We build positioning stages for inspection machines, and their screw axes need a motor that also holds the load when the power is off.
Please design a brushless servo motor with a holding brake and a position encoder.

1. Volume is 600 a year. Factory cost is at most 450 euros, with tooling spread over the first two years.
2. It mounts to NEMA 23: face 57.2 mm square, four 5.1 mm holes on a 47.14 mm square, pilot 38.1 x 1.6 mm. The shaft is 6.35 x 20.6 mm with a 12.7 mm flat.
3. It gives 0.33 Nm continuous, 1.31 Nm peak, up to 4,000 rpm and 115 W rated power. Our drive's DC bus is 340 V at most.
4. The axis creeps at very low speed, so the motor must have no magnetic detent.
5. The shaft carries 89 N across its middle and 89 N along it, either way.
6. Unpowered, the motor holds 0.8 Nm, also when worn, with at most 1.5 degrees of free movement. The hold releases on 24 V ±10% at no more than 0.4 A.
7. Feedback is 1,000 lines with index, as differential signals, plus three commutation signals that are valid at switch-on. We supply 5 V, 500 mA.
8. The body fits in 190 mm behind the mounting face and 70 mm square. Cable entries stay within 60 mm of the shaft axis; free cables don't count.
9. Mass is at most 2.1 kg with plugs.
10. Leads are at least 300 mm long outside the motor. They end in a 9W4 D-sub plug for power and a 25-pole D-sub plug for feedback and brake, to fit our cables.
11. It works in dry indoor air up to 40 °C, protected to IP40.
12. Encoder and brake can be replaced without taking out the rotor.

---

## What the numbers ask for

- **Power:** 115 W at 4,000 rpm (419 rad/s) is 0.27 Nm. The 0.33 Nm continuous torque therefore sizes the winding.
- **Shaft:** the 89 N side load acts 17.8 mm ahead of the front bearing's centre, and the bearings stand 56.5 mm apart. The front one carries 89 x (1 + 17.8/56.5) = 117 N, the rear one 28 N. At the root of the 6.345 mm output, 89 N x 9.8 mm gives 35 MPa. Even a notch factor of 4, at the sharp step or the circlip groove, makes that 140 MPa, under the roughly 200 MPa that 303 stands in reversed bending.
- **Brake:** it must hold 0.8 Nm with worn linings and poor friction, and release when hot on 21.6 V.

## Choices that set the layout

| Question | Taken | Alternative | Why it loses |
|---|---|---|---|
| Stator | Smooth iron ring, winding in the gap | Toothed iron | Teeth pull on the magnets and cause detent |
| Brake position | Behind the motor | Ahead of it | Flange and front bearing would have to come off to reach it |
| Friction faces | Two | One | 0.3 x 87 N x 17.25 mm = 0.45 Nm, too little |
| Width of brake blocks | 63.5 mm | 57.2 mm, like the face | The wire channels reach 29.4 mm from the centre lines; half of 57.2 is 28.6 |
| Encoder support | Own light bearing | Overhung shaft end | See below |
| Brake and encoder blocks | Milled from bar | Die cast | Three tools at an assumed 12,000 euros each add 30 euros a motor over 1,200 motors, before machining |

From the front the order is flange, ribbed body, rear plate, brake adapter, brake housing and encoder cover. The body ends 175.5 mm behind the mounting face.

## Torque without teeth

The stack is 39.9 mm long: 114 rings of 0.35 mm steel with a 38 mm bore. Inside it lie 24 coils of 30 turns in two layers, at 16.8 mm mean radius. Each phase has 480 conductors with 38 mm of straight length. At an expected 0.35 T, 480 x 0.35 x 0.038 x 0.0168 x 3/√2 gives 0.228 Nm/A.

Continuous torque then takes about 1.45 A and peak torque about 5.8 A. The winding is rated at 1.6 A, which gives 0.36 Nm, a tenth more than the 0.33 Nm needed; the sum leaves out the coils' slanted ends. A 35 mm stack with 33 mm of straight length would give 0.32 Nm, about 4% short. Loss at 1.6 A is 3 x 1.6² x 4.7 Ω = 36 W cold, 3 W more than in the shorter coils, and more when hot. The stack is therefore bonded straight into the ribbed aluminium body, and a thermistor sits in the resin beside the winding's rear end.

Eight magnets stand on the flats of a steel sleeve under an aramid band. The band is 28 mm across in a 29 mm bore, which leaves 0.5 mm all round. The sleeve carries the flux because the stainless shaft doesn't.

The winding ends stand in ring grooves of flange and rear plate, closed in resin. This saves length and keeps live copper from facing the frame across air.

## Three bearings on one shaft

A 608 in the flange fixes the shaft lengthwise. Its inner ring lies between a shoulder and a circlip, its outer ring between a lip and a threaded retainer. A 6900 floats in the rear plate under a 35 N wave spring.

The code disc stands 77 mm behind the 6900. A side force of 10 N there would bend a free 7.8 mm shaft by about 0.04 mm, while one line pitch is at most 0.08 mm. A 696 bearing just ahead of the disc steadies it.

Three bearings in stacked housings could bend the shaft. The 696 therefore sits in the encoder base, whose 19 mm boss has 0.5 mm of room all round. The base centres itself on the bearing before it is screwed down. The read head's pocket is milled from the same axis.

## Holding 0.8 Nm, and letting go

Six springs press a sliding armature on a double-lined disc, and the disc on a fixed plate. Each spring has a rate of about 3.73 N/mm and is compressed 4.05 mm, so together they give about 91 N. Worn, they give 87 N. Holding torque is then 2 x 0.3 x 87 x 0.01725 = 0.90 Nm with poor linings, and about 1.2 Nm at their nominal friction of 0.4.

The coil has 2,050 turns and 76 Ω, so it draws 0.32 A at 24 V. At 110 °C and 21.6 V it still has 430 ampere-turns. Over pole areas of 317 and 705 mm² and a 0.4 mm gap, μ0(NI)²/(2g²(1/A1 + 1/A2)) gives 159 N. Leakage and the iron take part of that; I expect about 120 N, to be tested.

Three ground spacers of 11.05 mm set the gap, about 0.22 mm after plating. The disc's hexagon has 0.08 mm of play on its hub, worth 0.9 degrees. The armature's guide holes bring the total to about 1.1 degrees.

## Two kinds of position signal

A 1,000-line glass disc runs in a slotted read head, with a differential line driver on the board behind it. For switch-on, three Hall latches behind the rear plate read an eight-pole ring magnet. Cross pin, keyseat and the flats for both sensing hubs lie in one line on the shaft, and a key fixes the winding's angle, so the commutation angle comes from features.

## Materials and processes at 600 a year

| Pieces | Material | Process | What it asks of the shape |
|---|---|---|---|
| Stator housing | 6063-T6 | Extruded, sawn, bored | Ribs and corner reliefs run the full length |
| Flange, rear plate | 6061-T6 | Milled and turned | Bearing seats turned |
| Adapter, brake housing, cover | 6061-T6 | Milled from square bar | Features reached from the ends; gland threads from the top |
| Laminations | M270-35A | Stamped | Plain ring; 68,400 a year carry a die |
| Shaft | Stainless 303 | Turned, milled, ground | Centres at both ends |
| Rotor sleeve, brake body | 11SMnPb30 | Turned, milled | Soft steel for the flux |
| Brake hub | C45 | Turned, milled, broached | Keyway open at both ends |
| Brake plate, armature | S235 | Laser cut, ground, nickel plated | Flat discs |
| Friction disc | 7075-T6 | Turned, broached | Through hexagon |
| Spacers | Stainless 303 | Turned, ground in sets | Plain ends |
| Bearing retainer | Stainless 303 | Turned, threaded, drilled | Spanner holes in the front face |
| Sensing hubs, encoder base | 6061-T6 | Turned, milled | Seat and bore in one chucking |
| Encoder cap | PC | Injection moulded | 1 degree of draft |
| Brake springs | Spring steel | Coiled | Closed ends |
| Hall and encoder boards | FR4 | Etched, populated, soldered | Round outlines |

Winding, magnets, bearings, wave springs, linings, brake coil, read head, code disc, connectors and glands are bought.

## Getting the wires past the brake

Seen from the rear, phases and earth run in one insulating sleeve at upper right, the Hall pairs in another at lower left. Each has a 14 mm channel beside the brake and a 12 mm hole in the wall behind it, wide enough for finished plugs. Slit grommets then close the holes against brake dust.

Phase and brake leads meet their outer cables in keyed connectors. Two M16 glands serve power and feedback, and an M12 gland serves the brake. Seating faces between the housings stay free of anodising, so earth reaches each one.

## Assembly and service

1. Bond the stack into the housing, slide in the winding, pot both ends and test the insulation.
2. Build the rotor with flange and front bearing, guide it in, and close the rear plate with four M3 x 65 screws.
3. Fit earth, Hall board and ring magnet, check the Hall edges against the back EMF, then fit the brake hub.
4. Build and test the brake on the bench, screw it into its adapter, fit the adapter, plug in the brake cable and fit the housing.
5. Fit tail bearing, encoder base, code disc, read head, board and cap.
6. Join the phase and signal connectors, close the cover and tighten the glands.

For service, steps 6 to 4 run backwards. The tail bearing is a sliding fit, so it needs no puller, and the rotor stays in.

## Check against the brief

| Need | Verdict |
|---|---|
| 1 Cost | Not costed. One extrusion die, one stamping die, one small mould, bar-milled blocks and laser-cut brake discs serve it. Whether it stays within 450 euros must be summed from quotes before release |
| 2 NEMA 23 | Met: pilot 38.08 mm, shaft 6.345 mm |
| 3 Torque, speed, power | The rated current gives enough torque: 1.6 A x 0.228 Nm/A = 0.36 Nm. That still reaches 0.33 Nm if the field is only 0.32 T. With stack, magnets and straight sides 5 mm shorter it would be 0.32 Nm, about 4% short. Heat isn't in that sum: 0.33 Nm makes about 39 W in a winding at the thermistor's 100 °C. Whether the body sheds this in 40 °C air, and how long peak torque may last, must be worked out before release. The bus allows 4,000 rpm: the back EMF is then about 78 V peak between phases. All three are to be tested |
| 4 No detent | The stator iron has no teeth. Two screw heads stand 2 mm outside the Hall ring magnet, where steel could cause some detent, so these two screws are brass. What detent is left is to be tested |
| 5 Shaft loads | Met for shaft strength: about 59 MPa with both loads and peak torque at once, against a yield strength of 190 MPa. Bearing life to be worked out with the wave springs' 45 N added, and tested |
| 6 Hold | 0.90 Nm worn, by calculation; 0.8 Nm needs 77 of the 87 N, which the springs' tolerance must keep; friction to be tested |
| 6 Free movement | Met at nominal size: about 1.1 degrees. To stay within 1.5, the tolerances must keep the hexagon's play to 0.11 mm |
| 6 Release | Current met: 0.35 A at 26.4 V; pull to be tested hot |
| 7 Feedback | Sockets and wiring are laid out; line driver and Hall latches aren't in the model yet and must be added to their boards before release. Supply met: 0.15 A of 0.5 A. Signals to be tested |
| 8 Size | Met: 175.5 mm long, 63.5 mm square, entries to about 54 mm from the axis |
| 9 Mass | My budget was 1.7 kg; the pieces add up to about 1.93 kg, under the limit. To be weighed |
| 10 Leads | Met: about 340 mm or more |
| 11 IP40, 40 °C | To be tested. The shaft has no seal, only the bearing's shield |
| 12 Service | Met: both come off behind the rear plate, which keeps the rotor in its bearings |

The weak spots are my own trades. The brake allows only 0.18 mm of wear before its gap reaches 0.4 mm and can't be adjusted, so it is for holding, not for stopping. A power cut at speed makes it stop the axis all the same. This stays open: the buyer must say how many such stops to expect, and their wear must be worked out. With its two blocks it is also the heaviest group, at about 0.7 kg.

design.py (build123d, millimetres) builds the pieces and their assembly, and ends with product, the parts list, where each made piece names the folder of its shop programs. Its other words: bodies: what moves as one, the first standing still; joins: how the copies of a body hold; joints: a tree, each at 0 in the pose drawn; after: joints that move first; stops: copies that meet at the end of a range; springs: their two ends; cables: drawn only; order: each copy with the way it comes from, and how far; show: about six seconds of the product at work; stands: false if it is held, hung or bolted down; mounted: what a wall, door or bench holds; in_place: wound, tied or threaded where it sits; yearly: how many are made in a year; spec: the ratings, loads, sizes and flows of such a product; drives: what moves each axis; tools: tool points with their payload. Part 1 of 3:

FILE: design.py
"""Slotless brushless servo motor, NEMA 23, with holding brake and 1,000-line encoder.

A piece's z runs rearward along the shaft and its y is up, so it is drawn as seen from the rear.
A station is a distance behind the flange face.
"""

from math import atan2, cos, radians, sin, sqrt, tan

from build123d import *


# Front face, to NEMA 23
FRAME, FRAME_R = 57.2, 4
MOUNT_SQUARE, MOUNT_HOLE = 47.14, 5.1
PILOT_D, PILOT_H = 38.08, 1.6
OUTPUT_D, OUTPUT_L = 6.345, 20.6
FLAT_L, FLAT_DEPTH = 12.7, 0.4

# Housings, front to rear
FLANGE_T, BODY_L, PLATE_T, ADAPTER_L, HOUSING_L, COVER_L = 6.35, 57.05, 5.6, 30, 33, 43.5
BLOCK, BLOCK_R = 63.5, 1.2
EDGE, LEAD_IN, FIT = 0.5, 0.3, 0.03
PLATE_AT = FLANGE_T + BODY_L
ADAPTER_AT = PLATE_AT + PLATE_T
HOUSING_AT = ADAPTER_AT + ADAPTER_L
COVER_AT = HOUSING_AT + HOUSING_L
AXIS_HEIGHT = BLOCK / 2

# Ribbed extrusion
GROOVES, GROOVE_DEPTH = ((7.6, 11), (14, 17.4)), 2
RELIEF, RELIEF_R, RIB_R = 19.5, 3, 0.4

# Screws; all have a locking patch, and the retainer is set with thread locker
PITCH = {2: 0.4, 2.5: 0.45, 3: 0.5, 4: 0.7}
TAP_DRILL = {2: 1.6, 2.5: 2.05, 3: 2.5, 4: 3.3}
CLEARANCE = {2: 2.4, 2.5: 2.9, 3: 3.4, 4: 4.5}
COUNTERBORE_D, M3_SEAT, TIE_COUNTERBORE = {3: 6, 4: 7.5}, 3.3, 6.5
TIE_X, TIE_Y = 24, 16.9
BLOCK_SCREW_X, BLOCK_SCREW_Y, BLOCK_THREAD = 25.3, 15.8, 7
ADAPTER_SEAT, COVER_SEAT, COVER_THREAD = 5.3, 5, 8.5

# Spigots between the housings; they and the seating faces stay bare, so that earth reaches every housing
FRONT_BORE, STACK_BORE, END_SPIGOT_H = 47, 48, 1.2
REAR_SPIGOT_D, BLOCK_SPIGOT_D, SPIGOT_H, RECESS_DEPTH = 50, 55, 2, 2.3

# Bearings as bore, outside, width: 608, 6900 and 696
FRONT_BEARING, REAR_BEARING, TAIL_BEARING = (8, 22, 7), (10, 22, 6), (6, 15, 5)
FRONT_BEARING_AT, REAR_BEARING_AT, TAIL_BEARING_AT = 4, 61, 128.7
BOSS_D, FRONT_BOSS_END, REAR_BOSS_AT = 26, 12.5, 60
# The tail bearing sits in the encoder's base, which centres itself on it before it is screwed down, so it strains nothing
TAIL_BOSS_D, TAIL_HOLE_D = 19, 20
FRONT_LIP_D, REAR_LIP_D = 19, 13
SHIM_T, WAVE_H, WAVE_T, WAVE_SQUEEZE = 0.2, 1.3, 0.25, 0.15
JOURNAL_OVER, SLIP, RACE, SHIELD_T = 0.005, 0.01, 0.32, 0.25

# Bearing retainer
RETAINER_D, RETAINER_PITCH, RETAINER_BORE, RETAINER_AT, RETAINER_MOUTH = 23, 0.5, 11.3, -1, 24.4
RETAINER_L = FRONT_BEARING_AT - RETAINER_AT
RETAINER_NOSE, RETAINER_RELIEF, THREAD_RELIEF = (21.6, 0.6), (18.5, 1.3), (23.2, 2.9, 4.1)
SPANNER_D, SPANNER_DEPTH, SPANNER_R, SPANNER_ANGLE = 3.2, 1.6, 8.1, 115

# Stator: 24 lapped coils of 30 turns, 0.375 mm wire, in star; 0.35 T gives 0.25 Nm/A cold and 0.23 hot
# With its enamel the wire fills 57% of the straight sides, 71% of the slants and 68% of the knuckles.
LAMINATIONS, LAMINATION_T, IRON_BORE, GLUE = 114, 0.35, 38, 0.02
STACK_L, STACK_AT = LAMINATIONS * LAMINATION_T, 14.95
POLES, COILS = 8, 24
COIL_STRAIGHT, COIL_SLANT, COIL_KNUCKLE, COIL_ARC, LINK_H = 38, 8, 1.5, 14, 0.3
COIL_LAYERS = ((14.85, 16.75), (16.85, 18.75))
END_TURN = COIL_SLANT + COIL_KNUCKLE
WINDING_L = COIL_STRAIGHT + 2 * END_TURN
WINDING_AT = STACK_AT + (STACK_L - WINDING_L) / 2
WINDING_END = WINDING_AT + WINDING_L + LINK_H
LINER_BORE, LINER_D, FILM_T = 29, 29.66, 0.15
# Resin closes over both ends of the winding down to the liner; the ends stand in ring grooves of flange and rear plate
RESIN_T, RESIN_GAP, SPIGOT_WALL = 1, 0.4, 1
POTTING_AT, POTTING_END = WINDING_AT - RESIN_T, WINDING_END + RESIN_T
# The winding's key lies on the axis of a phase A coil, and stops on the floor of a notch in the housing
INDEX_D, INDEX_R, INDEX_AT, INDEX_L, INDEX_NECK, INDEX_PLAY = 4, 24.5, 57, 3, 3, 0.1
# Two turns of film, resin and a 4 kV sleeve part the thermistor from the winding; it leaves far from the phases
THERMISTOR_D, THERMISTOR_L, THERMISTOR_AT, THERMISTOR_R, THERMISTOR_ANGLE = 2, 4, 57, 20.7, 300
THERMISTOR_WALL, THERMISTOR_HOLE, THERMISTOR_OUT = 0.3, 3.2, 72

# Rotor
SLEEVE_BORE, SLEEVE_AF, SLEEVE_AT, SLEEVE_L, SLEEVE_LIP = 12, 20.4, 13.2, 44, (23, 0.8)
# The sleeve is bonded on a ground seat against the collar; a cross pin in its slot clocks and drives it
SLEEVE_SEAT, PIN_D, PIN_L, PIN_SLOT = SLEEVE_BORE - GLUE, 2, 18, (2.03, 2.8)
PIN_AT = SLEEVE_AT + SLEEVE_L - 1.5
MAGNET_T, MAGNET_W, MAGNET_L, BAND_D = 3.5, 8.3, 43, 28
MAGNETS_AT = SLEEVE_AT + SLEEVE_L - SLEEVE_LIP[1] - MAGNET_L
COLLAR_D, COLLAR_L, SHOULDER_D, HUB_SEAT, TAIL_D, SHAFT_END = 15, 1.8, 9.8, 8, 7.8, 146.5
# Cross pin, keyseat and the flats for both sensing hubs lie in one line, under a north pole
TIMING_ANGLE, TIMING_FLAT = 270, (5, 0.5)
CLIP_T, CLIP_GROOVE_D, CLIP_GROOVE_W = 0.8, 7.6, 0.9  # DIN 471 for 8 mm
KEY_W, KEY_L, KEY_SEAT, KEYWAY_TO = 2, 6, 1.2, 5  # DIN 6885 for 8 mm
CENTRE_HOLE, CENTRE_MOUTH, CENTRE_DEPTH = 2.5, 3.3, 5
TAIL_CENTRE_HOLE, TAIL_CENTRE_MOUTH, TAIL_CENTRE_DEPTH = 1.6, 2.8, 3

# Brake
BRAKE_D, BRAKE_SCREW_R, SPACER_ANGLE, BRAKE_ROOM, BRAKE_PILOT = 50, 21.9, 75, 52, (51.2, 2)
WEB_AT, WEB_T, WEB_HOLE, WALL_AT = 81, 5, 36, 128.5
# The air gap has room for the nickel on plate and armature, which leaves 0.22
FIXED_T, CARRIER_T, LINING_T, ARMATURE_T, AIR_GAP, BRAKE_BODY_L = 2.8, 3, 1, 3.8, 0.25, 25
FIXED_AT = WEB_AT + WEB_T
FRICTION_AT = FIXED_AT + FIXED_T
ARMATURE_AT = FRICTION_AT + CARRIER_T + 2 * LINING_T
BRAKE_BODY_AT = ARMATURE_AT + ARMATURE_T + AIR_GAP
FRICTION_D, FRICTION_BORE, LINING_PILOT, FIXED_D, FIXED_BORE, ARMATURE_D = 38, 31, 0.5, 50.8, 30, 50.4
FRICTION_AF, HUB_L, HUB_PLAY, HUB_BEVEL, HUB_SCREW_Z = 18, 7.5, 0.08, 0.8, 2.3
HUB_AF = FRICTION_AF - HUB_PLAY
SPACER_D, SPACER_BORE, SPACER_SEAT, SPACER_THREAD, SPACER_HEAD, GUIDE_D = 4.5, 2.7, 2, 7.5, (5.6, 0.1), 4.6
SPACER_L = BRAKE_BODY_AT + SPACER_SEAT - FRICTION_AT
BRAKE_BORE, BRAKE_FLANGE_L, YOKE_D, COIL_GROOVE, COIL_DEPTH, COIL_L = 9, 13, 45, (22, 37.6), 21.5, 21
BRAKE_LEAD_D, BRAKE_LEAD_ANGLE = 3, 225
BRAKE_LEAD_R = sum(COIL_GROOVE) / 4
SPRINGS, SPRING_D, SPRING_WIRE, SPRING_COILS, SPRING_FREE, POCKET_D, POCKET_DEPTH = 6, 4.3, 0.6, 7, 14.3, 4.6, 10
SPRING_L = POCKET_DEPTH + AIR_GAP

# Wire ways: phases and earth at upper right, Hall lead at lower left. Each way passes its lead's finished plug
PHASE_ANGLE, HALL_ANGLE = 53, 233
LEAD_SLOT_R, LEAD_SLOT_W, LEAD_SLOT_ARC = 18.8, 8, 24
CHANNEL_D, CHANNEL_R, CHANNEL_AT, WALL_HOLE_D, WALL_HOLE_R = 14, 28, 73, 12, 26
LEAD_D, PAIR_D, FINE_D, LOOM_D, LEAD_EXIT_R = 1.3, 1.3, 0.8, 4, 17.9
# The four leads side by side in their sleeve, as places along and across the radius
LEAD_LANES = [(-0.65, -0.65), (0.65, -0.65), (-0.65, 0.65), (0.65, 0.65)]
BUSH_SEAT, BUSH_L, BUSH_SQUEEZE, BUSH_SLIT = (14, 1.3), 3, 0.2, 0.1
EARTH_R, EARTH_ANGLE, LUG_T, WASHER_T = 21.2, 110, 0.8, 0.4

# Commutation: latch A stands on the axis of a phase A coil, and the ring magnet has a north pole on its flat
BOARD_T, BOARD_HOLE = 1.6, 2.7
HALL_BOARD_D, HALL_BOARD_BORE, HALL_SCREW_R, HALL_SENSOR_R, HALL_SPACER_L = 36, 12, 14.5, 8.5, 2
HALL_BOARD_AT, HALL_TURN = ADAPTER_AT + SPIGOT_H + HALL_SPACER_L, PHASE_ANGLE - 90
HALL_SOCKET_Y, THERMISTOR_SOCKET_R, THERMISTOR_SOCKET_ANGLE = -13.2, 14, 315
RING_D, RING_BORE, RING_FLAT, RING_T, SENSOR_HUB_D, SENSOR_HUB_L, SENSOR_HUB_AT = 20, 14, 6.2, 2.5, 18, 8.5, 76.7
SENSOR_SCREW_Z = (RING_T + SENSOR_HUB_L) / 2
HUB_AT = SENSOR_HUB_AT + SENSOR_HUB_L

# Encoder
BASE_D, BASE_T, BASE_BORE, BASE_SCREW_R, BASE_SCREW_ANGLE = 42, 4.5, 10, 17, 155
BASE_AT = COVER_AT + SPIGOT_H
POST_R, POST_L, POST_AF, POST_STUD, POST_THREAD = 16.7, 12, 5, 4, 8
HEAD_W, HEAD_H, HEAD_R, HEAD_FROM, HEAD_SLOT, HEAD_SCREW_X, HEAD_SCREW_Y, HEAD_SEAT = 23, 8, 19, 8.2, (2.5, 1.5), 8.5, 13, 5
HEAD_POCKET, HEAD_CORNER = 1, 2.2
HEAD_AT = BASE_AT + BASE_T - HEAD_POCKET
HEAD_PINS, HEAD_PIN_PITCH, HEAD_PIN_Y, HEAD_PIN, HEAD_PIN_HOLE = 5, 2.54, 15.5, (0.8, 4), 1
DISC_D, DISC_T, DISC_HUB_D, DISC_NOSE_D, DISC_FLANGE, DISC_SCREW_Z = 25.4, 0.5, 12, 8.4, (15, 1.5), 10.3
# The glass stands clear of its hub's pilot, so that it can be centred and the warm hub doesn't press on it
DISC_PLAY = 0.2
DISC_AT = HEAD_AT + HEAD_SLOT[0] + (HEAD_SLOT[1] - DISC_T) / 2
DISC_HUB_AT = TAIL_BEARING_AT + TAIL_BEARING[2]
DISC_HUB_L = SHAFT_END - DISC_HUB_AT
ENCODER_BOARD_D, ENCODER_BOARD_AT = 40, BASE_AT + BASE_T + POST_L
FEEDBACK_SOCKET, HALL_IN_SOCKET = (0, -12.5), (-8, -1)
SOCKET_W, SOCKET_H, PLUG_H, PLUG_GRIP = 2.9, 4.25, 2, 0.04
CAP_WALL, CAP_BORE, CAP_LAP, CAP_BOSS_D, CAP_BOSS_H, CAP_DRAFT, WINDOW_PLAY = 1.4, BASE_D + 0.3, 1.5, 5.4, 2.2, 1, 0.5
CAP_AT = BASE_AT + BASE_T - CAP_LAP
CAP_INSIDE = ENCODER_BOARD_AT + BOARD_T + CAP_BOSS_H - CAP_AT
CAP_END = CAP_AT + CAP_INSIDE + CAP_WALL
COVER_ROOM, COVER_ROOM_R, COVER_END = 48, 13, 2.5

# Glands as thread, across flats, dome, and the heights of collar, nut and dome
LARGE_GLAND, SMALL_GLAND = (16, 19, 17.8, 4.6, 15.5, 21.6), (12, 15, 14.6, 5, 14.5, 19.7)
GLAND_PITCH, GLAND_STUD, GLAND_GAP = 1.5, 7, 1.2
GLAND_THREAD, GLAND_DRILL = 15, 17.5
REAR_GLAND_X, REAR_GLAND_AT, BRAKE_GLAND_X, BRAKE_GLAND_AT = 12.2, 164.5, -10.9, 124
POWER_CABLE_D, FEEDBACK_CABLE_D, BRAKE_CABLE_D = 7, 6.2, 4.4

# Keyed wire-to-wire connectors as width, depth, length of the socket and length of the plug behind it
PHASE_CONNECTOR, BRAKE_CONNECTOR, CONNECTOR_WALL = (6.85, 8.3, 16.9, 7.8), (5.4, 4, 9, 1.5), 0.6
PHASE_PITCH, BRAKE_PITCH, PHASE_SOCKET_Y, BRAKE_SOCKET_Y = 3, 1.25, -10.5, 1
P_CLIP_T, P_CLIP_W, P_CLIP_REACH = 0.8, 6, 7

# D-sub plugs of shell size B (IEC 60807)
JACK_PITCH, DSUB_FLANGE, DSUB_SHELL = 47.04, (53, 12.5, 0.8), (39.8, 9.2, 6)
HOOD_L, HOOD_W, HOOD_T, HOOD_SHOULDER, HOOD_NECK, HOOD_WALL, HOOD_MOUTH = 44, 41, 15.2, 26, (39, 20), 1.1, 12
EAR_L, EAR_T, HOOD_SCREW = 5, 11.5, (33.5, 8)
# Inserts: 25 poles for the feedback, 9W4 for the power
DSUB_PITCH, DSUB_ROW, DSUB_PIN_D, POWER_CAVITIES, POWER_PIN_D = 2.77, 1.42, 1, (6.93, 13.79), 3.6


def polar(r, angle):
    return r * cos(radians(angle)), r * sin(radians(angle))


def four(x, y):
    return [(x, y), (-x, y), (-x, -y), (x, -y)]


def opposite(r, angle):
    return [polar(r, angle), polar(r, angle + 180)]


def around(r, angle, count):
    return [polar(r, angle + 360 / count * k) for k in range(count)]


def in_lane(r, angle, lane):
    """A wire's place in a bundle whose middle lies at that radius and angle."""
    (x, y), (dx, dy) = polar(r + lane[0], angle), polar(lane[1], angle + 90)
    return x + dx, y + dy


CORNERS = four(MOUNT_SQUARE / 2, MOUNT_SQUARE / 2)
DIAGONAL = CORNERS[1::2]
TIES = four(TIE_X, TIE_Y)
BLOCK_SCREWS = four(BLOCK_SCREW_X, BLOCK_SCREW_Y)
CHANNELS = opposite(CHANNEL_R, PHASE_ANGLE)
WALL_HOLES = opposite(WALL_HOLE_R, PHASE_ANGLE)
SPACERS = around(BRAKE_SCREW_R, SPACER_ANGLE, 3)
BRAKE_SCREWS = around(BRAKE_SCREW_R, SPACER_ANGLE + 60, 3)
SPRING_POCKETS = around(BRAKE_SCREW_R, SPACER_ANGLE + 30, SPRINGS)
INDEX = polar(INDEX_R, HALL_ANGLE)
THERMISTOR = polar(THERMISTOR_R, THERMISTOR_ANGLE)
HALL_SCREWS = opposite(HALL_SCREW_R, HALL_TURN)
EARTH = polar(EARTH_R, EARTH_ANGLE)
BASE_SCREWS = opposite(BASE_SCREW_R, BASE_SCREW_ANGLE)
POSTS = opposite(POST_R, 0)
HEAD_SCREWS = four(HEAD_SCREW_X, HEAD_SCREW_Y)[:2]
HEAD_PIN_SPOTS = [((k - (HEAD_PINS - 1) / 2) * HEAD_PIN_PITCH, HEAD_PIN_Y) for k in range(HEAD_PINS)]
SPANNER_HOLES = opposite(SPANNER_R, SPANNER_ANGLE)


def at_z(spots, z):
    return [(x, y, z) for x, y in spots]


def under(spots, z):
    """Places for holes that are drilled from the front."""
    return [Location((x, y, z), (180, 0, 0)) for x, y in spots]


def section(outline):
    """The half section through (diameter, z) points, to be revolved about Z."""
    with BuildSketch(Plane.XZ, mode=Mode.PRIVATE) as half:
        Polygon(*[(d / 2, z) for d, z in outline], align=None)
    return half.sketch


def point_length(d, angle=118):
    return d / 2 / tan(radians(angle / 2))


def drill_depth(size, thread):
    return thread + 3 * PITCH[size]


def blind_hole(d, depth, size=None, thread=0):
    """A drilled hole down from z = 0 with the drill's point, and a thread of that size in its mouth."""
    mouth = [(size, 0), (size, -thread), (d, -thread)] if size else [(d, 0)]
    with BuildPart(mode=Mode.PRIVATE) as hole:
        revolve(section([(0, 0), *mouth, (d, -depth), (0, -depth - point_length(d))]), Axis.Z)
    return hole.part


def tapped_hole(size, thread):
    return blind_hole(TAP_DRILL[size], drill_depth(size, thread), size, thread)


def spigot(d, root, tip):
    """Section of a round step with a lead-in at its tip."""
    back = LEAD_IN if tip < root else -LEAD_IN
    return section([(0, root), (d, root), (d, tip + back), (d - 2 * LEAD_IN, tip), (0, tip)])


def recess(d, mouth, floor):
    """Section of a bore with a lead-in at its mouth."""
    inward = LEAD_IN if floor > mouth else -LEAD_IN
    return section([(0, mouth), (d + 2 * LEAD_IN, mouth), (d, mouth + inward), (d, floor), (0, floor)])


def tube(outside, bore, length):
    with BuildPart() as piece:
        with BuildSketch():
            Circle(outside / 2)
            Circle(bore / 2, mode=Mode.SUBTRACT)
        extrude(amount=length)
    return piece.part


def square_block(width, radius, length, front_edge, rear_edge):
    with BuildPart(mode=Mode.PRIVATE) as block:
        with BuildSketch():
            RectangleRounded(width, width, radius)
        extrude(amount=length)
        for end, size in ((0, front_edge), (-1, rear_edge)):
            if size:
                chamfer(block.edges().group_by(Axis.Z)[end], size)
    return block.part


# Housings

def make_front_flange():
    relief_d, relief_from, relief_to = THREAD_RELIEF
    seat_d, seat_end = FRONT_BEARING[1], FRONT_BEARING_AT + FRONT_BEARING[2]
    groove_floor = POTTING_AT - RESIN_GAP
    with BuildPart() as flange:
        add(square_block(FRAME, FRAME_R, FLANGE_T, EDGE, 0))
        revolve(spigot(PILOT_D, 0, -PILOT_H), Axis.Z)
        revolve(spigot(FRONT_BORE - FIT, FLANGE_T, FLANGE_T + END_SPIGOT_H), Axis.Z)
        with Locations((0, 0, FRONT_BOSS_END)):
            Hole(FRONT_BORE / 2 - SPIGOT_WALL, FRONT_BOSS_END - groove_floor)
        revolve(spigot(BOSS_D, groove_floor, FRONT_BOSS_END), Axis.Z)
        revolve(section([
            (0, -PILOT_H), (RETAINER_MOUTH, -PILOT_H), (RETAINER_D, (RETAINER_MOUTH - RETAINER_D) / 2 - PILOT_H),
            (RETAINER_D, relief_from), (relief_d, relief_from), (relief_d, relief_to),
            (seat_d + 2 * LEAD_IN, relief_to), (seat_d, relief_to + LEAD_IN), (seat_d, seat_end),
            (FRONT_LIP_D, seat_end), (FRONT_LIP_D, FRONT_BOSS_END), (0, FRONT_BOSS_END)]), Axis.Z, mode=Mode.SUBTRACT)
        with Locations(under(CORNERS, 0)):
            CounterSinkHole(MOUNT_HOLE / 2, MOUNT_HOLE / 2 + LEAD_IN, counter_sink_angle=90)
        with Locations(under(TIES, 0)):
            CounterBoreHole(CLEARANCE[3] / 2, TIE_COUNTERBORE / 2, M3_SEAT)
            CounterSinkHole(TIE_COUNTERBORE / 2, TIE_COUNTERBORE / 2 + LEAD_IN, M3_SEAT, 90)
    return flange.part


def make_bearing_retainer():
    (nose_d, nose_l), (relief_d, relief_l) = RETAINER_NOSE, RETAINER_RELIEF
    thread_end = RETAINER_L - nose_l
    with BuildPart() as ring:
        revolve(section([
            (RETAINER_BORE, 0), (RETAINER_D - 2 * EDGE, 0), (RETAINER_D, EDGE), (RETAINER_D, thread_end - EDGE),
            (RETAINER_D - 2 * EDGE, thread_end), (nose_d, thread_end), (nose_d, RETAINER_L), (relief_d, RETAINER_L),
            (relief_d, RETAINER_L - relief_l), (RETAINER_BORE, RETAINER_L - relief_l)]), Axis.Z)
        with Locations(under(SPANNER_HOLES, 0)):
            add(blind_hole(SPANNER_D, SPANNER_DEPTH), mode=Mode.SUBTRACT)
    return ring.part


def extrusion_outline():
    """The ribbed section; the flanks and the underside repeat the top."""
    half = FRAME / 2
    with BuildSketch(mode=Mode.PRIVATE) as outline:
        Rectangle(FRAME, FRAME)
        with PolarLocations(0, 4):
            with Locations((half, half)):
                RectangleRounded(2 * (half - RELIEF), 2 * (half - RELIEF), RELIEF_R, mode=Mode.SUBTRACT)
            for inner, outer in GROOVES:
                with Locations(*[(side * (inner + outer) / 2, half) for side in (1, -1)]):
                    RectangleRounded(outer - inner, 2 * GROOVE_DEPTH, RIB_R, mode=Mode.SUBTRACT)
        fillet([v for v in outline.vertices() if max(abs(v.X), abs(v.Y)) > half - RIB_R], RIB_R)
    return outline.sketch


def make_stator_housing():
    with BuildPart() as body:
        extrude(extrusion_outline(), BODY_L)
        revolve(recess(FRONT_BORE, 0, BODY_L), Axis.Z, mode=Mode.SUBTRACT)
        revolve(recess(STACK_BORE, BODY_L, STACK_AT - FLANGE_T), Axis.Z, mode=Mode.SUBTRACT)
        with Locations(TIES):
            Hole(CLEARANCE[3] / 2)
        with Locations((*INDEX, BODY_L)):
            Hole(INDEX_D / 2, PLATE_AT - INDEX_AT)
    return body.part


def make_rear_plate():
    boss, back, groove_floor = REAR_BOSS_AT - PLATE_AT, PLATE_T + SPIGOT_H, POTTING_END + RESIN_GAP - PLATE_AT
    floor = REAR_BEARING_AT + REAR_BEARING[2] + SHIM_T + WAVE_H - PLATE_AT
    with BuildPart() as plate:
        add(square_block(FRAME, FRAME_R, PLATE_T, EDGE, LEAD_IN))
        revolve(spigot(STACK_BORE - FIT, 0, -END_SPIGOT_H), Axis.Z)
        with Locations(under([(0, 0)], boss)):
            Hole(STACK_BORE / 2 - SPIGOT_WALL, groove_floor - boss)
        revolve(spigot(BOSS_D, groove_floor, boss), Axis.Z)
        revolve(spigot(REAR_SPIGOT_D - FIT, PLATE_T, back), Axis.Z)
        with BuildSketch():
            with BuildLine(mode=Mode.PRIVATE) as way:
                CenterArc((0, 0), LEAD_SLOT_R, PHASE_ANGLE - LEAD_SLOT_ARC / 2, LEAD_SLOT_ARC)
            SlotArc(way.edge(), LEAD_SLOT_W)
        extrude(amount=back, both=True, mode=Mode.SUBTRACT)
        chamfer(plate.faces().sort_by(Axis.Z)[-1].inner_wires()[0].edges(), EDGE)
        revolve(recess(REAR_BEARING[1], boss, floor), Axis.Z, mode=Mode.SUBTRACT)
        Hole(REAR_LIP_D / 2)
        with Locations(under(CORNERS, 0)):
            CounterSinkHole(4 / 2, 4 / 2 + LEAD_IN, counter_sink_angle=90)
        for size, spots in ((3, [*TIES, EARTH]), (2.5, HALL_SCREWS)):
            with Locations(spots):
                Hole(size / 2)
        with Locations((*THERMISTOR, back)):
            CounterSinkHole(THERMISTOR_HOLE / 2, THERMISTOR_HOLE / 2 + LEAD_IN, counter_sink_angle=90)
    return plate.part


def make_brake_adapter():
    web, back = WEB_AT - ADAPTER_AT, ADAPTER_L + SPIGOT_H
    pilot_d, pilot_h = BRAKE_PILOT
    with BuildPart() as adapter:
        add(square_block(BLOCK, BLOCK_R, ADAPTER_L, EDGE, LEAD_IN))
        revolve(spigot(BLOCK_SPIGOT_D - FIT, ADAPTER_L, back), Axis.Z)
        revolve(recess(REAR_SPIGOT_D, 0, web), Axis.Z, mode=Mode.SUBTRACT)
        revolve(recess(BRAKE_ROOM, back, web + WEB_T + pilot_h), Axis.Z, mode=Mode.SUBTRACT)
        revolve(recess(pilot_d, web + WEB_T + pilot_h, web + WEB_T), Axis.Z, mode=Mode.SUBTRACT)
        Hole(WEB_HOLE / 2)
        with Locations(BRAKE_SCREWS):
            Hole(CLEARANCE[3] / 2)
        with Locations(at_z(CHANNELS, back)):
            Hole(CHANNEL_D / 2, back - (CHANNEL_AT - ADAPTER_AT))
        with Locations(at_z(DIAGONAL, ADAPTER_L)):
            CounterBoreHole(CLEARANCE[4] / 2, COUNTERBORE_D[4] / 2, ADAPTER_SEAT)
        with Locations(at_z(BLOCK_SCREWS, ADAPTER_L)):
            add(tapped_hole(3, BLOCK_THREAD), mode=Mode.SUBTRACT)
    return adapter.part


def gland_hole(thread, top):
    """A tapped hole straight down from a top face."""
    with BuildPart(mode=Mode.PRIVATE) as hole:
        with Locations(Location((0, top, 0), (-90, 0, 0))):
            add(blind_hole(thread - GLAND_PITCH, GLAND_DRILL, thread, GLAND_THREAD))
    return hole.part


def make_brake_housing():
    wall, back, (seat_d, seat_depth) = WALL_AT - HOUSING_AT, HOUSING_L + SPIGOT_H, BUSH_SEAT
    with BuildPart() as housing:
        add(square_block(BLOCK, BLOCK_R, HOUSING_L, EDGE, LEAD_IN))
        revolve(spigot(REAR_SPIGOT_D - FIT, HOUSING_L, back), Axis.Z)
        revolve(recess(BLOCK_SPIGOT_D, 0, RECESS_DEPTH), Axis.Z, mode=Mode.SUBTRACT)
        Hole(BRAKE_ROOM / 2, wall)
        with Locations(CHANNELS):
            Hole(CHANNEL_D / 2, wall)
        revolve(recess(TAIL_HOLE_D, back, wall), Axis.Z, mode=Mode.SUBTRACT)
        with Locations(at_z(WALL_HOLES, back)):
            CounterBoreHole(WALL_HOLE_D / 2, seat_d / 2, SPIGOT_H + seat_depth, back - wall)
        with Locations(BASE_SCREWS):
            Hole(3 / 2)
        with Locations(at_z(BLOCK_SCREWS, HOUSING_L)):
            CounterBoreHole(CLEARANCE[3] / 2, COUNTERBORE_D[3] / 2, M3_SEAT)
        with Locations(at_z(DIAGONAL, HOUSING_L)):
            add(tapped_hole(4, COVER_THREAD), mode=Mode.SUBTRACT)
        with Locations((BRAKE_GLAND_X, 0, BRAKE_GLAND_AT - HOUSING_AT)):
            add(gland_hole(SMALL_GLAND[0], BLOCK / 2), mode=Mode.SUBTRACT)
    return housing.part


def make_encoder_cover():
    with BuildPart() as cover:
        add(square_block(FRAME, FRAME_R, COVER_L, 0, EDGE))
        with BuildSketch():
            RectangleRounded(COVER_ROOM, COVER_ROOM, COVER_ROOM_R)
        extrude(amount=COVER_L - COVER_END, mode=Mode.SUBTRACT)
        revolve(recess(REAR_SPIGOT_D, 0, RECESS_DEPTH), Axis.Z, mode=Mode.SUBTRACT)
        with Locations(at_z(DIAGONAL, COVER_L)):
            CounterBoreHole(CLEARANCE[4] / 2, COUNTERBORE_D[4] / 2, COVER_SEAT)
        with Locations(at_z(opposite(REAR_GLAND_X, 0), REAR_GLAND_AT - COVER_AT)):
            add(gland_hole(LARGE_GLAND[0], FRAME / 2), mode=Mode.SUBTRACT)
    return cover.part


# Stator

def make_lamination():
    return tube(STACK_BORE - 2 * GLUE, IRON_BORE, LAMINATION_T)


def make_ground_insulation():
    """Two turns of film round the whole length of the winding."""
    return tube(IRON_BORE - 2 * GLUE, IRON_BORE - 2 * (GLUE + FILM_T), WINDING_L + LINK_H)


def make_bore_liner():
    return tube(LINER_D, LINER_BORE, POTTING_END - POTTING_AT)


def make_winding_key():
    with BuildPart() as key:
        with BuildSketch():
            Rectangle(INDEX_R, INDEX_NECK, align=(Align.MIN, Align.CENTER))
            with Locations((INDEX_R, 0)):
                Circle((INDEX_D - INDEX_PLAY) / 2)
            Circle(IRON_BORE / 2 - GLUE, mode=Mode.SUBTRACT)
        extrude(amount=INDEX_L)
    return key.part


def coil_section(inner, outer, angle, z):
    """The bundle of turns, cut across the axis."""
    with BuildSketch(Plane.XY.offset(z), mode=Mode.PRIVATE) as bundle:
        with BuildLine():
            inside = CenterArc((0, 0), inner, angle - COIL_ARC / 2, COIL_ARC)
            outside = CenterArc((0, 0), outer, angle - COIL_ARC / 2, COIL_ARC)
            Line(inside @ 0, outside @ 0)
            Line(inside @ 1, outside @ 1)
        make_face()
    return bundle.sketch


def diamond_coil():
    """One diamond coil: a side in each layer, a pole pitch apart, and a knuckle at each end."""
    steps = [k / 3 for k in range(4)]
    (bore, _), (_, outside) = COIL_LAYERS
    with BuildPart(mode=Mode.PRIVATE) as coil:
        for z in (0, WINDING_L - COIL_KNUCKLE):
            extrude(coil_section(bore, outside, 0, z), COIL_KNUCKLE, dir=(0, 0, 1))
        for (inner, outer), side in zip(COIL_LAYERS, (180 / POLES, -180 / POLES)):
            front = [coil_section(inner, outer, side * t, COIL_KNUCKLE + COIL_SLANT * t) for t in steps]
            rear = [coil_section(inner, outer, side * (1 - t), END_TURN + COIL_STRAIGHT + COIL_SLANT * t) for t in steps]
            loft(front + rear, ruled=True)
    return coil.part


def make_winding():
    """The lapped coils, linked by the ring of series connections at the lead end."""
    _, (inner, outer) = COIL_LAYERS
    with BuildPart() as winding:
        with PolarLocations(0, COILS):
            add(diamond_coil())
        with Locations((0, 0, WINDING_L - COIL_KNUCKLE / 2)):
            add(tube(2 * outer - FILM_T, 2 * inner, COIL_KNUCKLE / 2 + LINK_H))
    return winding.part


def potting_section(bore, stack, face, end):
    """From the stack, past the housing's face, to the end of the resin. The resin between the coils is left out"""
    way = 1 if end > stack else -1
    outside, nose, liner = bore - 2 * GLUE, bore - 2 * (SPIGOT_WALL + RESIN_GAP), LINER_D + 2 * GLUE
    step, coils = face - way * (END_SPIGOT_H + RESIN_GAP), end - way * RESIN_T
    return section([(IRON_BORE, stack), (outside, stack), (outside, step), (nose, step), (nose, end), (liner, end), (liner, coils), (IRON_BORE, coils)])


def make_front_potting():
    with BuildPart() as potting:
        revolve(potting_section(FRONT_BORE, STACK_AT, FLANGE_T, POTTING_AT), Axis.Z)
    return potting.part


def make_rear_potting():
    """It is cast round the key and the three leads; a pin in the mould leaves the thermistor's pocket."""
    with BuildPart() as potting:
        revolve(potting_section(STACK_BORE, STACK_AT + STACK_L, PLATE_AT, POTTING_END), Axis.Z)
        with Locations(Pos(0, 0, INDEX_AT) * Rot(0, 0, HALL_ANGLE)):
            add(make_winding_key(), mode=Mode.SUBTRACT)
        with Locations((*THERMISTOR, POTTING_END)):
            Hole(THERMISTOR_D / 2 + THERMISTOR_WALL + GLUE, POTTING_END - THERMISTOR_AT + THERMISTOR_WALL)
        with Locations(at_z([in_lane(LEAD_EXIT_R, PHASE_ANGLE, lane) for lane in LEAD_LANES[:3]], POTTING_END)):
            Hole(LEAD_D / 2 + GLUE, RESIN_T)
    return potting.part


def make_thermistor():
    with BuildPart() as bead:
        revolve(spigot(THERMISTOR_D, THERMISTOR_L, 0), Axis.Z)
    return bead.part


def make_thermistor_sleeve():
    """Closed over the bead; it runs on round the leads through the rear plate."""
    length = THERMISTOR_OUT - THERMISTOR_AT
    with BuildPart() as sleeve:
        revolve(spigot(THERMISTOR_D + 2 * THERMISTOR_WALL, length, -THERMISTOR_WALL), Axis.Z)
        with Locations((0, 0, length)):
            Hole(THERMISTOR_D / 2, length)
    return sleeve.part


# Rotor

FRONT_CLIP_AT, KEY_AT = FRONT_BEARING_AT - CLIP_GROOVE_W, HUB_AT + LEAD_IN + KEY_L / 2
# The shaft's steps as diameter and the station where each ends
SHAFT_STEPS = [
    (OUTPUT_D, RETAINER_AT + EDGE),
    (FRONT_BEARING[0] + JOURNAL_OVER, FRONT_BEARING_AT + FRONT_BEARING[2]),
    (SLEEVE_SEAT, SLEEVE_AT + SLEEVE_L),
    (COLLAR_D, SLEEVE_AT + SLEEVE_L + COLLAR_L),
    (SLEEVE_BORE, REAR_BEARING_AT),
    (REAR_BEARING[0] + JOURNAL_OVER, REAR_BEARING_AT + REAR_BEARING[2] + EDGE),
    (SHOULDER_D, SENSOR_HUB_AT),
    (HUB_SEAT - SLIP, HUB_AT + HUB_L + EDGE),
    (TAIL_D, TAIL_BEARING_AT),
    (TAIL_BEARING[0] - SLIP, SHAFT_END),
]
# The flats for the set screws as station and distance from the axis
SENSOR_FLAT = (SENSOR_HUB_AT + SENSOR_SCREW_Z, HUB_SEAT / 2 - TIMING_FLAT[1])
ENCODER_FLAT = (DISC_HUB_AT + DISC_SCREW_Z, TAIL_BEARING[0] / 2 - TIMING_FLAT[1])


def shaft_outline():
    """(diameter, station) from tip to tail; each step has a lead-in, at most as high as the step."""
    outline = [(OUTPUT_D - 2 * EDGE, -OUTPUT_L), (OUTPUT_D, EDGE - OUTPUT_L)]
    for (d, end), (next_d, _) in zip(SHAFT_STEPS, SHAFT_STEPS[1:] + [(0, None)]):
        lead = min(LEAD_IN, abs(next_d - d) / 2)
        if next_d > d:
            outline += [(d, end), (next_d - 2 * lead, end), (next_d, end + lead)]
        else:
            outline += [(d, end - lead), (d - 2 * lead, end), (next_d, end)]
    return [p for p, q in zip(outline, outline[1:]) if abs(p[0] - q[0]) + abs(p[1] - q[1]) > 1e-6]


def centre_hole(d, mouth, depth):
    with BuildPart(mode=Mode.PRIVATE) as hole:
        add(blind_hole(d, depth))
        revolve(section([(0, 0), (mouth, 0), (0, -point_length(mouth, 60))]), Axis.Z)
    return hole.part


def make_shaft():
    timing = Plane.YZ.rotated((0, 0, TIMING_ANGLE))
    with BuildPart() as shaft:
        revolve(section([(0, -OUTPUT_L), *shaft_outline(), (0, SHAFT_END)]), Axis.Z)
        with Locations((0, 0, FRONT_CLIP_AT)):
            add(tube(COLLAR_D, CLIP_GROOVE_D, CLIP_GROOVE_W), mode=Mode.SUBTRACT)
        with Locations(under([(0, 0)], -OUTPUT_L)):
            add(centre_hole(CENTRE_HOLE, CENTRE_MOUTH, CENTRE_DEPTH), mode=Mode.SUBTRACT)
        with Locations((0, 0, SHAFT_END)):
            add(centre_hole(TAIL_CENTRE_HOLE, TAIL_CENTRE_MOUTH, TAIL_CENTRE_DEPTH), mode=Mode.SUBTRACT)
        with Locations((FLAT_DEPTH - OUTPUT_D / 2, 0, -OUTPUT_L)):
            Box(OUTPUT_D, OUTPUT_D, FLAT_L, align=(Align.MAX, Align.CENTER, Align.MIN), mode=Mode.SUBTRACT)
        with BuildSketch(timing):
            with Locations((0, PIN_AT)):
                Circle(PIN_D / 2)
        extrude(amount=COLLAR_D, both=True, mode=Mode.SUBTRACT)
        for station, height in (SENSOR_FLAT, ENCODER_FLAT):
            with BuildSketch(timing.offset(height)):
                with Locations((0, station)):
                    Rectangle(HUB_SEAT, TIMING_FLAT[0])
            extrude(amount=HUB_SEAT, mode=Mode.SUBTRACT)
        with BuildSketch(timing.offset(HUB_SEAT / 2 - KEY_SEAT)):
            with Locations((0, KEY_AT)):
                SlotOverall(KEY_L, KEY_W, rotation=90)
        extrude(amount=KEY_W, mode=Mode.SUBTRACT)
    return shaft.part


def make_cross_pin():
    """ISO 2338."""
    with BuildPart() as pin:
        Cylinder(PIN_D / 2, PIN_L, align=(Align.CENTER, Align.CENTER, Align.MIN))
        chamfer(pin.edges().filter_by(GeomType.CIRCLE), PIN_D / 10)
    return pin.part


def make_rotor_sleeve():
    """A flat for each magnet, and a lip that they stop on."""
    lip_d, lip_l = SLEEVE_LIP
    slot_w, slot_depth = PIN_SLOT
    with BuildPart() as sleeve:
        with BuildSketch():
            RegularPolygon(SLEEVE_AF / 2, POLES, major_radius=False, rotation=180 / POLES)
        extrude(amount=SLEEVE_L)
        with Locations((0, 0, SLEEVE_L)):
            Cylinder(lip_d / 2, lip_l, align=(Align.CENTER, Align.CENTER, Align.MAX))
            Box(BAND_D, slot_w, slot_depth, align=(Align.CENTER, Align.CENTER, Align.MAX), mode=Mode.SUBTRACT)
        revolve(recess(SLEEVE_BORE, SLEEVE_L, 0), Axis.Z, mode=Mode.SUBTRACT)
    return sleeve.part


def make_magnet():
    """Flat underneath and round on top."""
    with BuildPart() as magnet:
        with BuildSketch():
            Circle(SLEEVE_AF / 2 + MAGNET_T)
            with Locations((SLEEVE_AF / 2 + GLUE, 0)):
                Rectangle(BAND_D, MAGNET_W, align=(Align.MIN, Align.CENTER), mode=Mode.INTERSECT)
        extrude(amount=MAGNET_L)
    return magnet.part


def make_rotor_band():
    return tube(BAND_D, SLEEVE_AF + 2 * (MAGNET_T + GLUE), MAGNET_L)


def ball_track(bearing):
    """Pitch radius and ball radius."""
    bore, outside, _ = bearing
    return (bore + outside) / 4, 0.14 * (outside - bore)


def race_ring(outside, bore, width, edge):
    """A bearing's ring, chamfered in its bore (0) or on its outside (-1)."""
    with BuildPart(mode=Mode.PRIVATE) as ring:
        add(tube(outside, bore, width))
        chamfer(ring.edges().filter_by(GeomType.CIRCLE).group_by(SortBy.RADIUS)[edge], LEAD_IN)
    return ring.part


def make_inner_ring(bearing):
    bore, outside, width = bearing
    pitch, ball = ball_track(bearing)
    with BuildPart() as ring:
        add(race_ring(bore + RACE * (outside - bore), bore, width, 0))
        with Locations((0, 0, width / 2)):
            Torus(pitch, ball + 0.02, mode=Mode.SUBTRACT)
    return ring.part


def make_outer_ring(bearing):
    """Outer ring with both shields; the row of balls is drawn as one ring"""
    bore, outside, width = bearing
    pitch, ball = ball_track(bearing)
    race = RACE * (outside - bore)
    with BuildPart() as ring:
        add(race_ring(outside, outside - race, width, -1))
        with Locations((0, 0, SHIELD_T), (0, 0, width - 2 * SHIELD_T)):
            add(tube(outside - race / 2, bore + race + EDGE, SHIELD_T))
        with Locations((0, 0, width / 2)):
            Torus(pitch, ball)
    return ring.part


def make_shim():
    return tube(REAR_BEARING[1] - 0.2, 17, SHIM_T)


def make_wave_spring(bearing, width):
    """Three waves; it presses into its seats on both sides."""
    outer = bearing[1] / 2 - 0.2
    swing = (WAVE_H - WAVE_T) / 2 + WAVE_SQUEEZE
    rims = [
        Edge.make_spline([(*polar(r, a), WAVE_H / 2 + dz + swing * cos(radians(3 * a))) for a in range(0, 360, 15)], periodic=True, parameters=list(range(25)))
        for r, dz in ((outer - width, -WAVE_T / 2), (outer, -WAVE_T / 2), (outer, WAVE_T / 2), (outer - width, WAVE_T / 2))]
    with BuildPart() as spring:
        add(Solid(Shell([Face.make_surface_from_curves(a, b) for a, b in zip(rims, rims[1:] + rims[:1])])).fix())
    return spring.part


def make_circlip():
    """DIN 471, 8 x 0.8."""
    with BuildPart() as clip:
        with BuildSketch():
            with Locations((0, -0.3)):
                Circle(5)
            with Locations((0, 5)):
                RectangleRounded(6, 3.8, 1.2)
            Circle(CLIP_GROOVE_D / 2, mode=Mode.SUBTRACT)
            Rectangle(1, 8, align=(Align.CENTER, Align.MIN), mode=Mode.SUBTRACT)
            with Locations((1.7, 5.4), (-1.7, 5.4)):
                Circle(0.6, mode=Mode.SUBTRACT)
        extrude(amount=CLIP_T)
    return clip.part


def make_key():
    with BuildPart() as key:
        with BuildSketch(Plane.YZ):
            SlotOverall(KEY_L, KEY_W, rotation=90)
        extrude(amount=KEY_W)
    return key.part


# Brake: six springs press with 91 N, and 87 N when worn. Two linings of 17.3 mm mean radius then hold 1.2 Nm
# at their friction value of 0.4, and 0.9 Nm at 0.3. Hexagon and guide holes leave 1.1 degrees of backlash.
# Across a gap worn to 0.4, at 21.6 V and 110 C, the coil still pulls 120 N.

def make_fixed_plate():
    head_d, sunk = SPACER_HEAD
    with BuildPart() as plate:
        add(tube(FIXED_D, FIXED_BORE, FIXED_T))
        with Locations(BRAKE_SCREWS):
            Hole(3 / 2)
        with Locations(under(SPACERS, 0)):
            CounterSinkHole(SPACER_BORE / 2, head_d / 2 + sunk, counter_sink_angle=90)
    return plate.part


def make_armature():
    with BuildPart() as armature:
        add(tube(ARMATURE_D, BRAKE_BORE, ARMATURE_T))
        with Locations(SPACERS):
            Hole(GUIDE_D / 2)
    return armature.part


def make_friction_disc():
    """The carrier of both linings, with a pilot for each."""
    with BuildPart() as disc:
        Cylinder(FRICTION_D / 2, CARRIER_T, align=(Align.CENTER, Align.CENTER, Align.MIN))
        revolve(spigot(FRICTION_BORE - 2 * GLUE, 0, -LINING_PILOT), Axis.Z)
        revolve(spigot(FRICTION_BORE - 2 * GLUE, CARRIER_T, CARRIER_T + LINING_PILOT), Axis.Z)
        with BuildSketch():
            RegularPolygon(FRICTION_AF / 2, 6, major_radius=False, rotation=30)
        extrude(amount=2 * CARRIER_T, both=True, mode=Mode.SUBTRACT)
    return disc.part


def make_brake_lining():
    return tube(FRICTION_D, FRICTION_BORE, LINING_T)


def set_screw_hole(z):
    with BuildPart(mode=Mode.PRIVATE) as hole:
        with BuildSketch(Plane.YZ):
            with Locations((0, z)):
                Circle(3 / 2)
        extrude(amount=SENSOR_HUB_D)
    return hole.part


def make_brake_hub():
    """It stops on the sensor hub, and its set screw bears on the key; nothing stands behind it in the disc's way."""
    corners = 2 * HUB_AF / sqrt(3)
    with BuildPart() as hub:
        with BuildSketch():
            RegularPolygon(HUB_AF / 2, 6, major_radius=False, rotation=30)
        extrude(amount=HUB_L)
        revolve(section([(0, 0), (corners + EDGE, 0), (corners + EDGE, HUB_L - HUB_BEVEL), (HUB_AF - EDGE, HUB_L), (0, HUB_L)]), Axis.Z, mode=Mode.INTERSECT)
        revolve(recess(HUB_SEAT, 0, HUB_L), Axis.Z, mode=Mode.SUBTRACT)
        Box(KEYWAY_TO, KEY_W + SLIP, HUB_L, align=(Align.MIN, Align.CENTER, Align.MIN), mode=Mode.SUBTRACT)
        add(set_screw_hole(HUB_SCREW_Z), mode=Mode.SUBTRACT)
    return hub.part


def make_brake_spacer():
    return tube(SPACER_D, SPACER_BORE, SPACER_L)


def make_brake_spring():
    return tube(SPRING_D, SPRING_D - 2 * SPRING_WIRE, SPRING_L)

def make_brake_body():
    with BuildPart() as body:
        revolve(spigot(BRAKE_D, 0, BRAKE_FLANGE_L), Axis.Z)
        revolve(spigot(YOKE_D, 0, BRAKE_BODY_L), Axis.Z)
        Hole(BRAKE_BORE / 2)
        add(tube(COIL_GROOVE[1], COIL_GROOVE[0], COIL_DEPTH), mode=Mode.SUBTRACT)
        with Locations(SPRING_POCKETS):
            Hole(POCKET_D / 2, POCKET_DEPTH)
        with Locations(SPACERS):
            Hole((SPACER_D + SLIP) / 2, SPACER_SEAT)
        with Locations(under(SPACERS, SPACER_SEAT)):
            add(tapped_hole(2.5, SPACER_THREAD), mode=Mode.SUBTRACT)
        with Locations(polar(BRAKE_LEAD_R, BRAKE_LEAD_ANGLE)):
            Hole(BRAKE_LEAD_D / 2)
    return body.part


def make_brake_coil():
    return tube(COIL_GROOVE[1] - 0.1, COIL_GROOVE[0] + 0.1, COIL_L)


# Commutation and encoder

def make_sensor_hub():
    with BuildPart() as hub:
        revolve(spigot(RING_BORE - 2 * GLUE, RING_T, 0), Axis.Z)
        with Locations((RING_FLAT - GLUE, 0, 0)):
            Box(RING_D, RING_D, RING_T, align=(Align.MIN, Align.CENTER, Align.MIN), mode=Mode.SUBTRACT)
        with Locations((0, 0, RING_T)):
            Cylinder(SENSOR_HUB_D / 2, SENSOR_HUB_L - RING_T, align=(Align.CENTER, Align.CENTER, Align.MIN))
        revolve(recess(HUB_SEAT, 0, SENSOR_HUB_L), Axis.Z, mode=Mode.SUBTRACT)
        add(set_screw_hole(SENSOR_SCREW_Z), mode=Mode.SUBTRACT)
    return hub.part


def make_ring_magnet():
    with BuildPart() as ring:
        with BuildSketch():
            Circle(RING_D / 2)
            Circle(RING_BORE / 2, mode=Mode.SUBTRACT)
            with Locations((RING_FLAT, 0)):
                Rectangle(RING_BORE / 2 - RING_FLAT + EDGE, RING_BORE / 2, align=(Align.MIN, Align.CENTER))
        extrude(amount=RING_T)
    return ring.part


def make_hall_board():
    with BuildPart() as board:
        add(tube(HALL_BOARD_D, HALL_BOARD_BORE, BOARD_T))
        with Locations(opposite(HALL_SCREW_R, 0)):
            Hole(BOARD_HOLE / 2)
    return board.part


def make_board_spacer():
    return tube(5, BOARD_HOLE, HALL_SPACER_L)


def make_encoder_base():
    """It carries the tail bearing in front, and guides the read head in a pocket behind."""
    boss = TAIL_BEARING_AT - BASE_AT
    with BuildPart() as base:
        revolve(spigot(BASE_D, 0, BASE_T), Axis.Z)
        revolve(spigot(TAIL_BOSS_D, 0, boss), Axis.Z)
        revolve(recess(TAIL_BEARING[1], boss, boss + TAIL_BEARING[2] + WAVE_H), Axis.Z, mode=Mode.SUBTRACT)
        Hole(BASE_BORE / 2)
        with BuildSketch(Plane.XY.offset(BASE_T)):
            with Locations((0, HEAD_FROM)):
                RectangleRounded(HEAD_W + FIT, BASE_D / 2, HEAD_CORNER, align=(Align.CENTER, Align.MIN))
        extrude(amount=-HEAD_POCKET, mode=Mode.SUBTRACT)
        for size, spots in ((CLEARANCE[3], BASE_SCREWS), (2.5, POSTS), (2, HEAD_SCREWS)):
            with Locations(spots):
                Hole(size / 2)
    return base.part


def make_encoder_hub():
    """Its nose stops on the tail bearing's inner ring, which sets the disc in the middle of the head's slot."""
    (flange_d, flange_t), seat = DISC_FLANGE, DISC_AT - DISC_HUB_AT
    with BuildPart() as hub:
        Cylinder(DISC_NOSE_D / 2, seat, align=(Align.CENTER, Align.CENTER, Align.MIN))
        with Locations((0, 0, seat)):
            Cylinder(flange_d / 2, flange_t, align=(Align.CENTER, Align.CENTER, Align.MAX))
        revolve(spigot(DISC_HUB_D - DISC_PLAY, seat, DISC_HUB_L), Axis.Z)
        revolve(recess(TAIL_BEARING[0], 0, DISC_HUB_L), Axis.Z, mode=Mode.SUBTRACT)
        add(set_screw_hole(DISC_SCREW_Z), mode=Mode.SUBTRACT)
    return hub.part


def make_code_disc():
    return tube(DISC_D, DISC_HUB_D, DISC_T)


def make_read_head():
    """Lamp under the disc, mask and detectors over it, five pins up to the board's socket."""
    slot_at, slot_w = HEAD_SLOT
    with BuildPart() as head:
        with BuildSketch():
            Circle(HEAD_R)
            with Locations((0, HEAD_FROM)):
                RectangleRounded(HEAD_W, HEAD_R, HEAD_CORNER + LEAD_IN, align=(Align.CENTER, Align.MIN), mode=Mode.INTERSECT)
        extrude(amount=HEAD_H)
        with Locations((0, 0, slot_at)):
            Cylinder(DISC_D / 2 + EDGE, slot_w, align=(Align.CENTER, Align.CENTER, Align.MIN), mode=Mode.SUBTRACT)
        with Locations(at_z(HEAD_SCREWS, HEAD_H)):
            CounterBoreHole(CLEARANCE[2] / 2, 2.1, HEAD_H - HEAD_SEAT)
        with Locations(at_z(HEAD_PIN_SPOTS, HEAD_H)):
            Cylinder(HEAD_PIN[0] / 2, HEAD_PIN[1], align=(Align.CENTER, Align.CENTER, Align.MIN))
    return head.part


def make_head_socket():
    """Socket strip under the encoder board, drawn about the board's origin."""
    (pin_d, pin_l), height = HEAD_PIN, ENCODER_BOARD_AT - HEAD_AT - HEAD_H
    with BuildPart() as socket:
        with Locations((0, HEAD_PIN_Y)):
            Box(HEAD_PINS * HEAD_PIN_PITCH, HEAD_PIN_PITCH, height, align=(Align.CENTER, Align.CENTER, Align.MAX))
        with Locations(under(HEAD_PIN_SPOTS, -height)):
            CounterSinkHole((pin_d - PLUG_GRIP) / 2, pin_d / 2 + LEAD_IN, pin_l + EDGE, 90)
        with Locations(HEAD_PIN_SPOTS):
            Cylinder(pin_d / 2, BOARD_T + EDGE, align=(Align.CENTER, Align.CENTER, Align.MIN))
    return socket.part


def make_board_post():
    with BuildPart() as post:
        with BuildSketch():
            RegularPolygon(POST_AF / 2, 6, major_radius=False)
        extrude(amount=POST_L)
        Cylinder(2.5 / 2, POST_STUD, align=(Align.CENTER, Align.CENTER, Align.MAX))
        with Locations((0, 0, POST_L)):
            Hole(2.5 / 2, POST_THREAD)
    return post.part


def make_encoder_board():
    with BuildPart() as board:
        Cylinder(ENCODER_BOARD_D / 2, BOARD_T, align=(Align.CENTER, Align.CENTER, Align.MIN))
        for d, spots in ((BOARD_HOLE, POSTS), (HEAD_PIN_HOLE, HEAD_PIN_SPOTS)):
            with Locations(spots):
                Hole(d / 2)
    return board.part


# The cap's only openings, which the sockets fill, as centre, length and width
CAP_WINDOWS = [(FEEDBACK_SOCKET, 14, SOCKET_W), (HALL_IN_SOCKET, SOCKET_W, 8)]


def cap_room():
    """All that the core of the mould forms inside the cap."""
    lean = 2 * tan(radians(CAP_DRAFT))
    with BuildPart(mode=Mode.PRIVATE) as room:
        revolve(section([(0, 0), (CAP_BORE, 0), (CAP_BORE - lean * CAP_INSIDE, CAP_INSIDE), (0, CAP_INSIDE)]), Axis.Z)
        fillet(room.edges().group_by(Axis.Z)[-1], CAP_WALL / 2)
        with Locations(under(POSTS, CAP_INSIDE)):
            Cone(CAP_BOSS_D / 2, (CAP_BOSS_D - lean * CAP_BOSS_H) / 2, CAP_BOSS_H, align=(Align.CENTER, Align.CENTER, Align.MIN), mode=Mode.SUBTRACT)
        fillet(room.edges(Select.LAST).group_by(Axis.Z)[-1], CAP_WALL / 2)
    return room.part


def make_encoder_cap():
    outside, height = CAP_BORE + 2 * CAP_WALL, CAP_INSIDE + CAP_WALL
    with BuildPart() as cap:
        revolve(section([(0, 0), (outside, 0), (outside - 2 * tan(radians(CAP_DRAFT)) * height, height), (0, height)]), Axis.Z)
        fillet(cap.edges().group_by(Axis.Z)[-1], 1.5 * CAP_WALL)
        add(cap_room(), mode=Mode.SUBTRACT)
        with Locations(POSTS):
            Hole(CLEARANCE[2.5] / 2)
        with BuildSketch(Plane.XY.offset(CAP_INSIDE)):
            for centre, length, width in CAP_WINDOWS:
                with Locations(centre):
                    RectangleRounded(length + WINDOW_PLAY, width + WINDOW_PLAY, EDGE)
        extrude(amount=CAP_WALL, mode=Mode.SUBTRACT)
    return cap.part


def make_socket(poles):
    """JST SH header, 1 mm pitch, with a keyway in one long wall."""
    with BuildPart() as socket:
        Box(poles + 2, SOCKET_W, SOCKET_H, align=(Align.CENTER, Align.CENTER, Align.MIN))
        with Locations((0, 0.2, 1)):
            Box(poles + 1, SOCKET_W - 1.1, SOCKET_H, align=(Align.CENTER, Align.CENTER, Align.MIN), mode=Mode.SUBTRACT)
        with Locations((0, SOCKET_W / 2, 2)):
            Box(1, 1, SOCKET_H, align=(Align.CENTER, Align.CENTER, Align.MIN), mode=Mode.SUBTRACT)
    return socket.part


def make_plug(poles):
    """JST SH housing, drawn about its socket's origin."""
    with BuildPart() as plug:
        with Locations((0, 0.2, 1)):
            Box(poles + 1, SOCKET_W - 1.1 + PLUG_GRIP, SOCKET_H - 1, align=(Align.CENTER, Align.CENTER, Align.MIN))
        with Locations((0, SOCKET_W / 2, 2)):
            Box(0.9, 0.5, SOCKET_H - 2, align=(Align.CENTER, Align.MAX, Align.MIN))
        with Locations((0, 0, SOCKET_H)):
            Box(poles + 2, SOCKET_W, PLUG_H, align=(Align.CENTER, Align.CENTER, Align.MIN))
    return plug.part


def make_earth_lug():
    with BuildPart() as lug:
        with BuildSketch():
            Circle(2.8)
            Rectangle(9, 2.8, align=(Align.MIN, Align.CENTER))
            Circle(1.6, mode=Mode.SUBTRACT)
        extrude(amount=LUG_T)
        with BuildSketch(Plane.YZ.offset(4.5)):
            with Locations((0, 1.5)):
                Circle(1.3)
                Circle(0.7, mode=Mode.SUBTRACT)
        extrude(amount=4.5)
    return lug.part


def make_toothed_washer():
    """DIN 6798 A 3.2; its teeth bite through the anodising."""
    with BuildPart() as washer:
        with BuildSketch():
            Circle(3)
            Circle(1.6, mode=Mode.SUBTRACT)
            with PolarLocations(3, 9):
                Rectangle(1.6, 0.4, mode=Mode.SUBTRACT)
        extrude(amount=WASHER_T)
    return washer.part


def make_wire_bush():
    """Slit, so that it closes round the loom after the plug has passed; the cover holds its collar down and shuts brake dust out."""
    seat_d, seat_depth = BUSH_SEAT
    with BuildPart() as bush:
        revolve(spigot(WALL_HOLE_D + BUSH_SQUEEZE, 0, -BUSH_L), Axis.Z)
        Cylinder(seat_d / 2 - BUSH_SQUEEZE, seat_depth + BUSH_SQUEEZE, align=(Align.CENTER, Align.CENTER, Align.MIN))
        Hole((LOOM_D - BUSH_SQUEEZE) / 2)
        Box(seat_d, BUSH_SLIT, 3 * BUSH_L, align=(Align.MIN, Align.CENTER, Align.CENTER), mode=Mode.SUBTRACT)
    return bush.part
